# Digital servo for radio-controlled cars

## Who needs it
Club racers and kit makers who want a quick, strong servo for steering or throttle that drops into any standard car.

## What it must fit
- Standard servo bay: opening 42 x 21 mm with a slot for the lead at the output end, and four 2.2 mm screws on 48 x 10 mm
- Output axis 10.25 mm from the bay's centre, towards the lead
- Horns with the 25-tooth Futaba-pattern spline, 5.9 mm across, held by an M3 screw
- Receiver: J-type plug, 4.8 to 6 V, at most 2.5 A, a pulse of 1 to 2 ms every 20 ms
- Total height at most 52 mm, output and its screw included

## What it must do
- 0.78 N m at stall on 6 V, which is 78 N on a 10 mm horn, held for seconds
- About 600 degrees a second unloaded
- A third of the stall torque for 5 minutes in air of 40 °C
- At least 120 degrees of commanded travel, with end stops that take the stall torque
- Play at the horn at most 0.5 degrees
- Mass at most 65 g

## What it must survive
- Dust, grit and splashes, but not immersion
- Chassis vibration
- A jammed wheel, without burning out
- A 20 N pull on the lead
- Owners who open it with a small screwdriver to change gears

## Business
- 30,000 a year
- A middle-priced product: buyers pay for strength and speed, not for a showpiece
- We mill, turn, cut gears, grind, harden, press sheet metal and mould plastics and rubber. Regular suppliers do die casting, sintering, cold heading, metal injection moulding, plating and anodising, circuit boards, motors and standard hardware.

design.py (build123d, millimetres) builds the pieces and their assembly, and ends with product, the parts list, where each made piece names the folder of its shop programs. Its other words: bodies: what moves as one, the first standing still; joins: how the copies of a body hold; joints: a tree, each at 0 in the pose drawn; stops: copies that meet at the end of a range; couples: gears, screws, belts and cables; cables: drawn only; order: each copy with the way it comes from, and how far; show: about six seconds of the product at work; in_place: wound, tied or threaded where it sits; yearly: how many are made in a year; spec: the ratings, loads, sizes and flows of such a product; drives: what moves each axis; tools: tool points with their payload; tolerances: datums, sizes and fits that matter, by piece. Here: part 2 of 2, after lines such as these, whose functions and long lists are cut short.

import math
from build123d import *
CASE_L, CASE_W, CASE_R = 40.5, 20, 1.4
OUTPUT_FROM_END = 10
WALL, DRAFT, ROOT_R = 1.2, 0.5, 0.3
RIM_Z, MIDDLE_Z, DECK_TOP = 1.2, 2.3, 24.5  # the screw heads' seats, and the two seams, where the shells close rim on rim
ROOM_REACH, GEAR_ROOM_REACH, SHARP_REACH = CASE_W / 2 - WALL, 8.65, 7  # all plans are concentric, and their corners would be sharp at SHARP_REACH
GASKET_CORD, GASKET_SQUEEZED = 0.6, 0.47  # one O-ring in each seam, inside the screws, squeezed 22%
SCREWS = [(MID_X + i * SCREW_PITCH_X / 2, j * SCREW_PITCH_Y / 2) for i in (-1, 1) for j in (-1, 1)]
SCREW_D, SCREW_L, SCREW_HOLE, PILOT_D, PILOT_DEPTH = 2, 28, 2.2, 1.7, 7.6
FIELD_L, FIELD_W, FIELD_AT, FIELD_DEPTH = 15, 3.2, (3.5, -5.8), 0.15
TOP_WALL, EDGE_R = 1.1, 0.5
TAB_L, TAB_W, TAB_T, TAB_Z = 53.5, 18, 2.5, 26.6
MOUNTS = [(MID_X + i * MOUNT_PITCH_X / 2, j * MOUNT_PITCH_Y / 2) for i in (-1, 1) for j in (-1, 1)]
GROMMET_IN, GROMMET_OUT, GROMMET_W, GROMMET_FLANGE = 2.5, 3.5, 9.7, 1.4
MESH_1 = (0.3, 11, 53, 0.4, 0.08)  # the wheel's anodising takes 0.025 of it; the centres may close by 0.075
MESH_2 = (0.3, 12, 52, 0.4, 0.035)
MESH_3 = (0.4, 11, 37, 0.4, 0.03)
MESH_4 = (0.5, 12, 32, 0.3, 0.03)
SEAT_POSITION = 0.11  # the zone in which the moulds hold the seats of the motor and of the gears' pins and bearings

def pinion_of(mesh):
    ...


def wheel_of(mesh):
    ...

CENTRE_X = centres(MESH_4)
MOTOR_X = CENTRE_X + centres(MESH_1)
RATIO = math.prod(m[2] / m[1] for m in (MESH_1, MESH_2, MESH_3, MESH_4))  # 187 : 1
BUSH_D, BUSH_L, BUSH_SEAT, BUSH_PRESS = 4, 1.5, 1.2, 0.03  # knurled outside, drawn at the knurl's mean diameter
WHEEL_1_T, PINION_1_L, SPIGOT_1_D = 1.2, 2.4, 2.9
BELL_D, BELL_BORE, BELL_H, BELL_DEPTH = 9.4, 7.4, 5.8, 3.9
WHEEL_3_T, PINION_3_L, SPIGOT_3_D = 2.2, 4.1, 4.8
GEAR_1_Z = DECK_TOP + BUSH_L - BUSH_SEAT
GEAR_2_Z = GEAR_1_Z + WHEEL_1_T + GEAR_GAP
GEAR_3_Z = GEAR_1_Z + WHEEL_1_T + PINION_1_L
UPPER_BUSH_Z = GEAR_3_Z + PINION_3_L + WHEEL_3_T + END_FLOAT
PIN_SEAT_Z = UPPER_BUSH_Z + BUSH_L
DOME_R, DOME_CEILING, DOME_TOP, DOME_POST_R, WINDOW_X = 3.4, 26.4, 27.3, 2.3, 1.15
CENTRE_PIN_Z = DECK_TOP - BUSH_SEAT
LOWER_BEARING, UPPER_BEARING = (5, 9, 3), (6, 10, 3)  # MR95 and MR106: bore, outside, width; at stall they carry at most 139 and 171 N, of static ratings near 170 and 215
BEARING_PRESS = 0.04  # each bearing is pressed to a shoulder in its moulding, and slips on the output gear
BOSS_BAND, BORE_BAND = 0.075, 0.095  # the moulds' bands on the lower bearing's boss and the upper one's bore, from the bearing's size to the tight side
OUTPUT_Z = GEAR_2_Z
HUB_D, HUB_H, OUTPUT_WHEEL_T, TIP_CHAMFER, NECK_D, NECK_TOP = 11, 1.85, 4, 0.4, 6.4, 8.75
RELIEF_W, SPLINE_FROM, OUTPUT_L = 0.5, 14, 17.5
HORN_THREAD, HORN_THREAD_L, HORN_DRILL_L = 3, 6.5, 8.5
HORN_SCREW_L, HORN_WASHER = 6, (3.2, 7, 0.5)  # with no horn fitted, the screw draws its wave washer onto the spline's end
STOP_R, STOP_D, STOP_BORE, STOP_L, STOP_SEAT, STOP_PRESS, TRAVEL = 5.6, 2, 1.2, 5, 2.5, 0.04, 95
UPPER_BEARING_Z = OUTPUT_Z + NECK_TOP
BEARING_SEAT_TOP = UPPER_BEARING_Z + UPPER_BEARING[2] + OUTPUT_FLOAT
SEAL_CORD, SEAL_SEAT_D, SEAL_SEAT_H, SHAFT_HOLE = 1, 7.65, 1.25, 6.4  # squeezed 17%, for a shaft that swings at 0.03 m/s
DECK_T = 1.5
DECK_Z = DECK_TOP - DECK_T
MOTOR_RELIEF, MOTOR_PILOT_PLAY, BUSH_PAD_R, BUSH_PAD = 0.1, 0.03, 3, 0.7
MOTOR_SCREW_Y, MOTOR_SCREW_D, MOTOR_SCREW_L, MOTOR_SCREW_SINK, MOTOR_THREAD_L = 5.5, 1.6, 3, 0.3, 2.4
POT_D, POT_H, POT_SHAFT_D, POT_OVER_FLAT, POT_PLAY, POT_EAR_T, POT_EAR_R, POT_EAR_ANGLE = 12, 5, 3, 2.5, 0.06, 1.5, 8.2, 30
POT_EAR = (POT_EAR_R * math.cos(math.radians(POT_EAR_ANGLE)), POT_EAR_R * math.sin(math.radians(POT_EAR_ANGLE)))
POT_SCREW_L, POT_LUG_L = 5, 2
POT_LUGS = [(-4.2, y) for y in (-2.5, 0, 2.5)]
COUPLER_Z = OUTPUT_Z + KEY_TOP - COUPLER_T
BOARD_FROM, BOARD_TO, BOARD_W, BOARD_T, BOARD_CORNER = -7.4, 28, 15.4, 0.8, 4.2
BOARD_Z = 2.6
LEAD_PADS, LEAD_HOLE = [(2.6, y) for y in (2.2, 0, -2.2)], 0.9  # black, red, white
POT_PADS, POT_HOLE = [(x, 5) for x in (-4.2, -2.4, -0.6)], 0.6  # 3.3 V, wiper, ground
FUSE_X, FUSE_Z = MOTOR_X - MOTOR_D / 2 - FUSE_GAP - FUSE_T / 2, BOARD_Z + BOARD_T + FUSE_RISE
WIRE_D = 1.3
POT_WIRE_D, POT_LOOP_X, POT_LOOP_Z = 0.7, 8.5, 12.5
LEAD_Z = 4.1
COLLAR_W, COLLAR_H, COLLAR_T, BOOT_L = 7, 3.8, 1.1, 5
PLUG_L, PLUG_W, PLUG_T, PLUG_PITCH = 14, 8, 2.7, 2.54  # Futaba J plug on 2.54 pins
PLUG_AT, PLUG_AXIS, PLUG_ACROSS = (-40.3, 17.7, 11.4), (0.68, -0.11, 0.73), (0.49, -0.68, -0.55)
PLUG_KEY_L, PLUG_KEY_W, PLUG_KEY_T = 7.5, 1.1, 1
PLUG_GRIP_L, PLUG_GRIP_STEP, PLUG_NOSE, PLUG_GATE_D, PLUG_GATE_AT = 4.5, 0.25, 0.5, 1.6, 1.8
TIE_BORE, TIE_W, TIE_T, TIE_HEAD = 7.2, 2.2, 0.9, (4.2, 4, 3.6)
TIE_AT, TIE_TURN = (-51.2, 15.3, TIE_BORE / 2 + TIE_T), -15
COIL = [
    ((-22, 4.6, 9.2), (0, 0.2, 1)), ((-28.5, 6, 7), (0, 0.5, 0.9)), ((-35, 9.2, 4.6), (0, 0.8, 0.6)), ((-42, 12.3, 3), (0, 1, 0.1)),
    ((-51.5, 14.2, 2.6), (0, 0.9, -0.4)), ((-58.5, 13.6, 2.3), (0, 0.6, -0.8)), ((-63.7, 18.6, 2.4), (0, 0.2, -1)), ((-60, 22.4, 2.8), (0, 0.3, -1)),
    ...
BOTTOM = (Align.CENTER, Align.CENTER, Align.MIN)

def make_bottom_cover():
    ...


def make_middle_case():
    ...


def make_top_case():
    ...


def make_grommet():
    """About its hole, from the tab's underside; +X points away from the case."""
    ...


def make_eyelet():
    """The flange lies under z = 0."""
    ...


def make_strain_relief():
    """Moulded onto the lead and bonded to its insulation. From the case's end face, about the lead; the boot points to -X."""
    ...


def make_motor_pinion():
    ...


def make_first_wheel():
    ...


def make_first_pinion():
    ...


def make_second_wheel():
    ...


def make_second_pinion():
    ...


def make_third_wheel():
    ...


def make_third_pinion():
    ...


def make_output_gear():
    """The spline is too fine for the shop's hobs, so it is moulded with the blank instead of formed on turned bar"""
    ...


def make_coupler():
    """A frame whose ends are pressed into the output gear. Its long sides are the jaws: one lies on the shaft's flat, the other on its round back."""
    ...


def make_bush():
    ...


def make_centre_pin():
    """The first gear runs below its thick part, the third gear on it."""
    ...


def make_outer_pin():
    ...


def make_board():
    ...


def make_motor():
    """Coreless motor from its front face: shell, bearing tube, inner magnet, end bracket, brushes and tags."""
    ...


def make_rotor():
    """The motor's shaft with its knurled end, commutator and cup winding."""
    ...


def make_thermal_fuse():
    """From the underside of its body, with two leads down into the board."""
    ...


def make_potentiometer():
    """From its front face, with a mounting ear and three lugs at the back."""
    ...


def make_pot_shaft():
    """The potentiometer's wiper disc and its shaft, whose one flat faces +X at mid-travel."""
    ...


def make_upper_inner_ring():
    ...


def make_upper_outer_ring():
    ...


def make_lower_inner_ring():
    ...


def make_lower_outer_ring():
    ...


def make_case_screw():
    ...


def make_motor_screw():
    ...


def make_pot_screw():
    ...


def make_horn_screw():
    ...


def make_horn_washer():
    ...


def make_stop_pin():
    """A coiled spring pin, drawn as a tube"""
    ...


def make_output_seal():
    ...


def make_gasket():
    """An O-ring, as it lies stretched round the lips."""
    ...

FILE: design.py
def make_plug():
    """From its back face; the key rib is on +X, beside the signal contact."""
    with BuildPart() as plug:
        Box(PLUG_W, PLUG_T, PLUG_L, align=BOTTOM)
        with Locations((PLUG_W / 2, (PLUG_KEY_T - PLUG_T) / 2 + 0.4, PLUG_L - PLUG_KEY_L)):
            Box(PLUG_KEY_W, PLUG_KEY_T, PLUG_KEY_L, align=(Align.MIN, Align.CENTER, Align.MIN))
        chamfer(plug.edges().group_by(Axis.Z)[-1].filter_by(Axis.Y), PLUG_NOSE)
        # The wider grip at the back, and the gate's dimple in it
        Box(PLUG_W + 2 * PLUG_GRIP_STEP, PLUG_T, PLUG_GRIP_L, align=BOTTOM)
        with Locations(Plane.XZ.offset(PLUG_T / 2) * Pos(0, PLUG_GATE_AT)):
            Cylinder(PLUG_GATE_D / 2, 2 * FIELD_DEPTH, mode=Mode.SUBTRACT)
        with GridLocations(PLUG_PITCH, 1, 3, 1):
            Box(1.8, 1.8, PLUG_L - 1, align=BOTTOM, mode=Mode.SUBTRACT)
            Box(0.9, 0.9, PLUG_L, align=BOTTOM, mode=Mode.SUBTRACT)
            with Locations((0, 0, PLUG_L)):
                Box(1.5, 1.5, 0.6, mode=Mode.SUBTRACT)
            with Locations((0, PLUG_T / 2, PLUG_L / 2)):
                Box(1.4, 1, 3, align=BOTTOM, mode=Mode.SUBTRACT)  # latch windows
    return plug.part


def make_contact():
    """A crimped socket contact with its latch."""
    with BuildPart() as contact:
        with Locations((0, 0, 2)):
            Box(1.76, 1.76, PLUG_L - 3, align=BOTTOM)
            Cylinder(WIRE_D / 2 + 0.05, 3.5, align=BOTTOM, mode=Mode.SUBTRACT)
        with Locations((0, 0, PLUG_L - 7)):
            Box(0.9, 0.9, 6, align=BOTTOM, mode=Mode.SUBTRACT)
        with Locations((0, 0.9, PLUG_L / 2)):
            Box(1, 0.6, 1.5, align=BOTTOM)
    return contact.part


def make_cable_tie():
    """Pulled shut about X, with its head on -Y and its tail cut off."""
    reach = TIE_BORE / 2 + TIE_T
    with BuildPart() as tie:
        with BuildSketch(Plane.YZ):
            Circle(reach)
            Circle(TIE_BORE / 2, mode=Mode.SUBTRACT)
        extrude(amount=TIE_W / 2, both=True)
        with BuildPart():
            with Locations((0, 0.4 - reach - TIE_HEAD[1] / 2, 0)):
                head = Box(*TIE_HEAD)
            fillet(head.edges(), 0.35)
        with Locations((0, 0.4 - reach - TIE_HEAD[1], 0)):
            Box(TIE_W + 0.6, 3, 2.2, mode=Mode.SUBTRACT)
        with Locations((0, -0.4 - reach - TIE_HEAD[1] + 2, -0.6)):
            Box(TIE_W, 3, TIE_T)
    return tie.part


# ---------------------------------------------------------------- assembly

LYING = Location((0, 0, CASE_W / 2), (-90, 0, 0))
PLUG = Plane(PLUG_AT, Vector(PLUG_ACROSS) - Vector(PLUG_ACROSS).project_to_line(Vector(PLUG_AXIS)), PLUG_AXIS).location


def at(x, y, z, turn=0, over=False):
    """A place in the servo's frame, turned about Z, and upside down if over."""
    return LYING * Pos(x, y, z) * Rot(0, 0, turn) * Rot(180 * over, 0, 0)


def point(x, y, z):
    return list(at(x, y, z).position)


def way(x, y, z):
    return [x, z, -y]


def half_pitch(gear):
    return 180 / gear["teeth"]


def lead_core(k):
    """The way of one core from its pad to its contact; k is -1 for black, 0 for red, 1 for white."""
    pad_x, pad_y = LEAD_PADS[k + 1]
    inside = [(point(pad_x, pad_y, BOARD_Z + BOARD_T), way(0, 0, 1)), (point(pad_x - 4.2, (pad_y - k * WIRE_D) / 2, LEAD_Z + 2.8), way(-1, 0, -0.2)),
              (point(-OUTPUT_FROM_END + WALL + 0.9, -k * WIRE_D, LEAD_Z), way(-1, 0, 0)), (point(-OUTPUT_FROM_END - COLLAR_T - BOOT_L, -k * WIRE_D, LEAD_Z), way(-1, 0, 0))]
    mouth, crimp = [list((PLUG * Pos(k * PLUG_PITCH, 0, z)).position) for z in (0, 4)]
    spots = [Vector(inside[-1][0]), *[Vector(p) + Vector(w).normalized() * k * WIRE_D for p, w in COIL], Vector(mouth)]
    coil = [(list(b), list(((b - a).normalized() + (c - b).normalized()).normalized())) for a, b, c in zip(spots, spots[1:], spots[2:])]
    return [["case", p, d] for p, d in (*inside, *coil, (mouth, PLUG_AXIS), (crimp, PLUG_AXIS))]


def pot_wire(k):
    """From pad to lug, with a loop of slack that lets the board be drawn out of the case."""
    (pad_x, pad_y), (lug_x, lug_y), z = POT_PADS[k], POT_LUGS[k], POT_LOOP_Z - k * (POT_WIRE_D + 0.3)
    return [["case", point(*place), way(*heading)] for place, heading in (
        ((pad_x, pad_y, BOARD_Z + BOARD_T), (0, 0, 1)), ((pad_x + 5, pad_y, z), (1, 0, 0)), ((POT_LOOP_X, 0, z), (0, -1, 0)),
        ((4, -pad_y, z), (-1, 0, 0)), ((lug_x, lug_y, DECK_Z - POT_H - POT_LUG_L), (0, 0, 1)))]


if __name__ == "__main__":
    gasket, bush, grommet, eyelet, contact = make_gasket(), make_bush(), make_grommet(), make_eyelet(), make_contact()
    case_screw, motor_screw = make_case_screw(), make_motor_screw()
    assembly = Compound(children=[
        LYING * make_middle_case(),  # Middle case-1
        LYING * make_top_case(),  # Top case-1
        LYING * make_bottom_cover(),  # Bottom cover-1
        *[at(x, 0, z) * gasket for x, z in ((0, MIDDLE_Z + GASKET_SQUEEZED / 2), (-MOTOR_RELIEF / 2, DECK_TOP - GASKET_SQUEEZED / 2))],  # Gasket
        *[at(x, y, RIM_Z, 35, over=True) * case_screw for x, y in SCREWS],  # Case screw
        *[at(x, y, TAB_Z, 180 * (x < 0)) * grommet for x, y in MOUNTS],  # Grommet
        *[at(x, y, TAB_Z - GROMMET_FLANGE) * eyelet for x, y in MOUNTS],  # Eyelet
        at(-OUTPUT_FROM_END, 0, LEAD_Z) * make_strain_relief(),  # Strain relief-1
        at(0, 0, BOARD_Z) * make_board(),  # Board-1
        at(FUSE_X, 0, FUSE_Z) * make_thermal_fuse(),  # Thermal fuse-1
        at(MOTOR_X, 0, DECK_Z) * make_motor(),  # Motor-1
        at(MOTOR_X, 0, DECK_Z) * make_rotor(),  # Rotor-1
        *[at(MOTOR_X, j * MOTOR_SCREW_Y, DECK_TOP - MOTOR_SCREW_SINK) * motor_screw for j in (-1, 1)],  # Motor screw
        at(0, 0, DECK_Z) * make_potentiometer(),  # Potentiometer-1
        at(0, 0, DECK_Z) * make_pot_shaft(),  # Potentiometer shaft-1
        at(*POT_EAR, DECK_Z - POT_H, over=True) * make_pot_screw(),  # Potentiometer screw-1
        *[at(x, 0, z) * bush for x, z in ((CENTRE_X, CENTRE_PIN_Z), (CENTRE_X, UPPER_BUSH_Z), (MOTOR_X, UPPER_BUSH_Z))],  # Bush
        at(CENTRE_X, 0, CENTRE_PIN_Z) * make_centre_pin(),  # Centre pin-1
        at(MOTOR_X, 0, DOME_TOP) * make_outer_pin(),  # Outer pin-1
        at(MOTOR_X, 0, DECK_TOP) * make_motor_pinion(),  # Motor pinion-1
        at(CENTRE_X, 0, GEAR_1_Z) * make_first_wheel(),  # First wheel-1
        at(CENTRE_X, 0, GEAR_1_Z + WHEEL_1_T) * make_first_pinion(),  # First pinion-1
        at(MOTOR_X, 0, GEAR_2_Z, half_pitch(wheel_of(MESH_2))) * make_second_wheel(),  # Second wheel-1
        at(MOTOR_X, 0, GEAR_2_Z + BELL_H) * make_second_pinion(),  # Second pinion-1
        at(CENTRE_X, 0, GEAR_3_Z + PINION_3_L) * make_third_wheel(),  # Third wheel-1
        at(CENTRE_X, 0, GEAR_3_Z + PINION_3_L, half_pitch(pinion_of(MESH_4)), over=True) * make_third_pinion(),  # Third pinion-1
        at(0, 0, OUTPUT_Z) * make_output_gear(),  # Output gear-1
        at(-STOP_R, 0, OUTPUT_Z + HUB_H + OUTPUT_WHEEL_T - STOP_SEAT) * make_stop_pin(),  # Stop pin-1
        at(0, 0, COUPLER_Z) * make_coupler(),  # Coupler-1
        at(0, 0, OUTPUT_Z) * make_lower_inner_ring(),  # Lower bearing inner ring-1
        at(0, 0, OUTPUT_Z) * make_lower_outer_ring(),  # Lower bearing outer ring-1
        at(0, 0, UPPER_BEARING_Z) * make_upper_inner_ring(),  # Upper bearing inner ring-1
        at(0, 0, UPPER_BEARING_Z) * make_upper_outer_ring(),  # Upper bearing outer ring-1
        at(0, 0, BEARING_SEAT_TOP + SEAL_SEAT_H - SEAL_CORD / 2) * make_output_seal(),  # Output seal-1
        at(0, 0, OUTPUT_Z + OUTPUT_L) * make_horn_washer(),  # Horn washer-1
        at(0, 0, OUTPUT_Z + OUTPUT_L + HORN_WASHER[2]) * make_horn_screw(),  # Horn screw-1
        PLUG * make_plug(),  # Plug-1
        *[PLUG * Pos(k * PLUG_PITCH, 0, 0) * contact for k in (-1, 0, 1)],  # Contact
        Pos(TIE_AT) * Rot(0, 0, TIE_TURN) * make_cable_tie(),  # Cable tie-1
    ])

UP, DOWN = way(0, 0, 1), way(0, 0, -1)
MOTOR_UNIT = "coreless DC motor 17 x 21, knurled shaft 1.5, 6 V, 2.1 A and 6.4 mN m at stall, 18700 rpm"
POT_UNIT = "servo feedback potentiometer 5 kohm, 12 mm, 220 deg, D shaft 3"
PLUG_UNIT = "servo plug, Futaba J, 3 crimp contacts at 2.54, 3 A"
UPPER_UNIT, LOWER_UNIT = "ball bearing MR106ZZ 6 x 10 x 3", "ball bearing MR95ZZ 5 x 9 x 3"
STALL_TORQUE, MOTOR_RPM, HORN_ARM = 0.78, 18700, 10


def made(folder, material, finish):
    return {"folder": folder, "material": material, "finish": finish}


def bought(name, material, finish, grams, **more):
    return {"bought": name, "material": material, "finish": finish, "grams": grams, **more}


def copies(name, count):
    return [f"{name}-{k + 1}" for k in range(count)]


def shaft(name, x, z):
    return {"name": name, "type": "hinge", "on": "case", "moves": name, "at": point(x, 0, z), "axis": UP}


def put(names, side, travel):
    return {"put": [names] if isinstance(names, str) else names, "from": side, "travel": travel}


def seats(seam, centre, output, *others, size):
    features = [{"at": centre}, {"at": output, "size": [round(limit, 3) for limit in size]}, *[{"at": place} for place in others]]
    return {"datums": [seam, centre, output], "features": [{**feature, "position": SEAT_POSITION} for feature in features]}


def pressed_gear(name, side):
    return {"group": f"{name.lower()} gear", "steps": [{"put": [f"{name} wheel-1"]}, put(f"{name} pinion-1", side, 6)]}


product = {
    "name": "Standard digital RC servo",
    "yearly": 30000,
    "pieces": {
        "Middle case": made("middle_case", "PA6-GF30", "#24272c plastic"),
        "Top case": made("top_case", "PA6-GF30", "#24272c plastic"),
        "Bottom cover": made("bottom_cover", "PA6-GF30", "#24272c plastic"),
        "Grommet": made("grommet", "rubber NBR", "black rubber"),
        "Eyelet": made("eyelet", "brass C260", "brass"),
        "Strain relief": made("strain_relief", "TPE", "black rubber"),
        "Board": made("board", "FR4", "green plastic"),
        "Bush": made("bush", "brass C360", "brass"),
        "Centre pin": made("centre_pin", "bearing steel 100Cr6", "steel"),
        "Outer pin": made("outer_pin", "bearing steel 100Cr6", "steel"),
        "Motor pinion": made("motor_pinion", "brass C360", "brass"),
        "First wheel": made("first_wheel", "aluminium 7075-T6", "anodised aluminium"),
        "First pinion": made("first_pinion", "alloy steel 42CrMo4", "steel"),
        "Second wheel": made("second_wheel", "brass C360", "brass"),
        "Second pinion": made("second_pinion", "case-hardening steel 16MnCr5", "steel"),
        "Third wheel": made("third_wheel", "alloy steel 42CrMo4", "steel"),
        "Third pinion": made("third_pinion", "case-hardening steel 16MnCr5", "steel"),
        "Output gear": {**made("output_gear", "stainless steel 420", "stainless steel"),
                        "threads": [{"male": False, "d": HORN_THREAD, "pitch": 0.5, "from": [0, 0, OUTPUT_L], "to": [0, 0, OUTPUT_L - HORN_THREAD_L]}]},
        "Coupler": made("coupler", "acetal (POM)", "white plastic"),
        "Motor": bought(MOTOR_UNIT, "steel", "zinc steel", 16,
                        threads=[{"male": False, "d": MOTOR_SCREW_D, "pitch": 0.35, "from": [0, j * MOTOR_SCREW_Y, 0], "to": [0, j * MOTOR_SCREW_Y, -MOTOR_THREAD_L]} for j in (-1, 1)]),
        "Rotor": bought(MOTOR_UNIT, "copper", "copper", 3),  # a copper winding on a steel shaft
        "Potentiometer": bought(POT_UNIT, "PBT-GF30", "dark grey plastic", 1),
        "Potentiometer shaft": bought(POT_UNIT, "brass", "brass", 0.6),
        "Thermal fuse": bought("thermal fuse 3 A, rated 139 deg C, opens at 129 to 139, radial leads, body 6 x 5.5 x 2.5", "PBT-GF30", "dark grey plastic", 0.2),
        "Upper bearing inner ring": bought(UPPER_UNIT, "steel", "steel", 0.2),
        "Upper bearing outer ring": bought(UPPER_UNIT, "steel", "steel", 0.6),
        "Lower bearing inner ring": bought(LOWER_UNIT, "steel", "steel", 0.15),
        "Lower bearing outer ring": bought(LOWER_UNIT, "steel", "steel", 0.45),
        "Case screw": bought("thread-forming screw for plastics 2 x 28, small cross-recessed pan head, nickel plated", "steel", "chrome", 0.7,
                             threads=[{"male": True, "d": SCREW_D, "pitch": -0.6, "from": [0, 0, 8 - SCREW_L], "to": [0, 0, -SCREW_L]}]),
        "Motor screw": {"bought": "ISO7045 M1.6x3"},  # set with thread-locker, which is not listed
        "Potentiometer screw": {"bought": "TAPPING 2x5"},
        "Horn screw": {"bought": "ISO7045 M3x6"},
        "Horn washer": {"bought": "DIN137 M3"},
        "Stop pin": bought("coiled spring pin 2 x 5, heavy duty, ISO 8748", "spring steel", "steel", 0.08),
        "Output seal": {"bought": "ORING 6x1", "material": "rubber NBR"},
        "Gasket": bought("O-ring 30.5 x 0.6, nitrile, 50 Shore A", "rubber NBR", "black rubber", 0.035),
        "Plug": bought(PLUG_UNIT, "PA6", "#33312f plastic", 0.25),
        "Contact": bought(PLUG_UNIT, "phosphor bronze", "gold", 0.08),
        "Cable tie": bought("cable tie 2.2 x 100", "PA6", "black plastic", 0.1),
    },
    "bodies": {
        "case": ["Middle case-1"],
        "output": ["Output gear-1", "Stop pin-1", "Coupler-1", "Potentiometer shaft-1", "Upper bearing inner ring-1", "Lower bearing outer ring-1", "Horn washer-1", "Horn screw-1"],
        "third gear": ["Third wheel-1", "Third pinion-1"],
        "second gear": ["Second wheel-1", "Second pinion-1"],
        "first gear": ["First wheel-1", "First pinion-1"],
        "rotor": ["Rotor-1", "Motor pinion-1"],
    },
    # The pins are slip fits in their bushes, and so is the output gear in its two bearings; the potentiometer's shaft is keyed by its flat, and slides in the coupler
    "joins": [
        ["Bush-1", "Middle case-1", "press"], ["Bush-2", "Top case-1", "press"], ["Bush-3", "Top case-1", "press"], ["Outer pin-1", "Middle case-1", "press"],
        ["Motor pinion-1", "Rotor-1", "press"], *[[f"{n} pinion-1", f"{n} wheel-1", "press"] for n in ("First", "Second", "Third")],
        ["Stop pin-1", "Output gear-1", "press"], ["Coupler-1", "Output gear-1", "press"],
        ["Lower bearing inner ring-1", "Middle case-1", "press"], ["Upper bearing outer ring-1", "Top case-1", "press"],
        ["Board-1", "Motor-1", "solder"], ["Thermal fuse-1", "Board-1", "solder"],
        *[[eyelet, grommet, "press"] for eyelet, grommet in zip(copies("Eyelet", 4), copies("Grommet", 4))],
    ],
    "joints": [
        {**shaft("output", 0, UPPER_BEARING_Z), "range": [-TRAVEL, TRAVEL]},  # stop to stop; a receiver's usual pulses command about 60 each way
        shaft("third gear", CENTRE_X, GEAR_3_Z + 2), shaft("second gear", MOTOR_X, GEAR_2_Z + BELL_H), shaft("first gear", CENTRE_X, GEAR_1_Z + 1), shaft("rotor", MOTOR_X, DECK_Z),
    ],
    "stops": [{"joint": "output", "at": end, "between": ["Stop pin-1", "Top case-1"]} for end in (-TRAVEL, TRAVEL)],
    "couples": [
        {"follows": "third gear", "drive": "output", "ratio": -MESH_4[2] / MESH_4[1], "between": ["Third pinion-1", "Output gear-1"]},
        {"follows": "second gear", "drive": "third gear", "ratio": -MESH_3[2] / MESH_3[1], "between": ["Second pinion-1", "Third wheel-1"]},
        {"follows": "first gear", "drive": "second gear", "ratio": -MESH_2[2] / MESH_2[1], "between": ["First pinion-1", "Second wheel-1"]},
        {"follows": "rotor", "drive": "first gear", "ratio": -MESH_1[2] / MESH_1[1], "between": ["Motor pinion-1", "First wheel-1"]},
    ],
    # 6.4 mN m x 187 x 0.65 = 0.78 N m at stall, and a third of that for minutes on end (intermittent duty); 18700 rpm / 187 = 600 deg/s unloaded
    "drives": [{"joint": "output", "by": ["Motor-1", "Rotor-1"], "rated": STALL_TORQUE / 3, "peak": STALL_TORQUE, "speed": round(6 * MOTOR_RPM / RATIO), "brake": False}],
    # The payload is the stall rating, held only briefly; it acts at the inner hole of a horn that the user fits, here set on the output gear
    "tools": [{"on": "Output gear-1", "at": point(HORN_ARM, 0, OUTPUT_Z + OUTPUT_L), "payload_kg": 7.9}],
    # Rails: 4.8 to 6 V, 2.1 A at stall, from the receiver by the red and black cores (22 AWG) to J1; 3.3 V, 10 mA, from the regulator U2.
    # The servo has no cell of its own. The red core feeds all else through the thermal fuse F1, which opens for good when the motor's can reaches 129 to 139 deg C.
    # Motor: bridge Q1 to Q4 (20 V, over 10 A), through its own tags in the board; it drives, coasts or brakes, and no state of its three inputs shorts the supply.
    # Current: the shunt R7 to U1's converter. U1 brakes before it reverses, holds 2.1 A as the limit, and after 2 s of stall cuts back to 0.7 A, after a minute to 0.35 A.
    # Potentiometer: 3.3 V, ground and wiper by three wires to U1's converter.
    # Command: the white core to U1's timer gate. There is no brake and no stop button: taking the supply away stops the drive.
    # U1's program, loaded at the test pads, closes the position loop and is no part of this design
    # The lead is one flat three-core cable, listed core by core
    "cables": [
        *[{"d": WIRE_D, "finish": colour, "through": lead_core(k)} for k, colour in ((-1, "black plastic"), (0, "#c0202c plastic"), (1, "#efe8d6 plastic"))],
        *[{"d": POT_WIRE_D, "finish": colour, "through": pot_wire(k)} for k, colour in enumerate(("red plastic", "yellow plastic", "green plastic"))],
    ],
    "order": [
        {"put": ["Middle case-1"]},
        put("Bush-1", UP, 8),
        pressed_gear("First", UP),
        {"put": ["@first gear"], "path": [way(0, 20, 0)]},
        put("Centre pin-1", UP, 15),
        {"group": "motor", "steps": [{"put": ["Motor-1", "Rotor-1"]}, put("Motor pinion-1", UP, 5)]},
        put("@motor", DOWN, 26),
        put(copies("Motor screw", 2), UP, 10),
        put(["Potentiometer-1", "Potentiometer shaft-1"], DOWN, 30),
        put("Potentiometer screw-1", DOWN, 22),  # the shaft is then set to mid-travel; its wires were soldered on the bench
        put("Strain relief-1", DOWN, 6),  # moulded on the lead, which is soldered to the board beforehand
        {"group": "board", "steps": [{"put": ["Board-1"]}, put("Thermal fuse-1", UP, 6)]},  # a clip cools the fuse's leads while they are soldered
        put("@board", DOWN, 10),
        put("Outer pin-1", UP, 12),
        pressed_gear("Second", UP),
        put("@second gear", UP, 12),
        put(["Lower bearing inner ring-1", "Lower bearing outer ring-1"], UP, 12),
        {"group": "output gear", "steps": [{"put": ["Output gear-1"]}, put("Stop pin-1", UP, 15), put("Coupler-1", DOWN, 6)]},
        put("@output gear", UP, 12),  # stop pin toward the lead: only so does the coupler take the shaft's flat
        pressed_gear("Third", DOWN),
        put("@third gear", UP, 16),  # pins, teeth, spline and seals get 0.1 g of lithium grease, NLGI 2
        put("Gasket-2", UP, 20),
        {"group": "top", "steps": [{"put": ["Top case-1"]}, put(["Bush-2", "Bush-3"], DOWN, 12), put("Output seal-1", DOWN, 15), put(["Upper bearing inner ring-1", "Upper bearing outer ring-1"], DOWN, 14)]},
        put("@top", UP, 20),
        {"group": "cover", "steps": [{"put": ["Bottom cover-1"]}, put("Gasket-1", UP, 4)]},
        put("@cover", DOWN, 6),
        put(copies("Case screw", 4), DOWN, 30),  # 0.08 N m, about 130 N: 22 MPa under a head
        *[put(name, [math.copysign(1, x), 0, 0], 8) for name, (x, y) in zip(copies("Grommet", 4), MOUNTS)],
        put(copies("Eyelet", 4), DOWN, 8),
        put("Horn washer-1", UP, 4),
        put("Horn screw-1", UP, 8),
        put(["Plug-1", *copies("Contact", 3)], PLUG_AXIS, 15),  # comes crimped on the lead
        {"put": ["Cable tie-1"], "in_place": "tied"},
    ],
    # Each case's datums are its seam, the centre pin's seat and the output bearing's seat
    "tolerances": {
        "Middle case": seats((CENTRE_X, 5, DECK_TOP), (CENTRE_X, 0, DECK_TOP - BUSH_SEAT / 2), ((LOWER_BEARING[0] + BEARING_PRESS) / 2, 0, OUTPUT_Z + 1), (MOTOR_X, 0, DOME_TOP + 1), (MOTOR_X, 0, DECK_Z + DECK_T / 2),
                             size=(-BEARING_PRESS, BOSS_BAND - BEARING_PRESS)),
        "Top case": seats((CENTRE_X, GEAR_ROOM_REACH + TOP_WALL / 2, DECK_TOP), (CENTRE_X, 0, PIN_SEAT_Z - BUSH_SEAT / 2), (0, 0, UPPER_BEARING_Z + 1), (MOTOR_X, 0, PIN_SEAT_Z - BUSH_SEAT / 2),
                          size=(BEARING_PRESS - BORE_BAND, BEARING_PRESS)),
    },
    "show": [{"move": {"output": angle}, "seconds": seconds} for angle, seconds in ((60, 0.8), (-60, 1.2), (0, 0.7), (90, 1), (-90, 1.5), (0, 0.8))],
    "spec": {
        "grams": 55, "volts": 6, "watts": 12.6,  # at stall
        "loads": [{"joint": "output", "newton_metres": STALL_TORQUE}],
    },
}
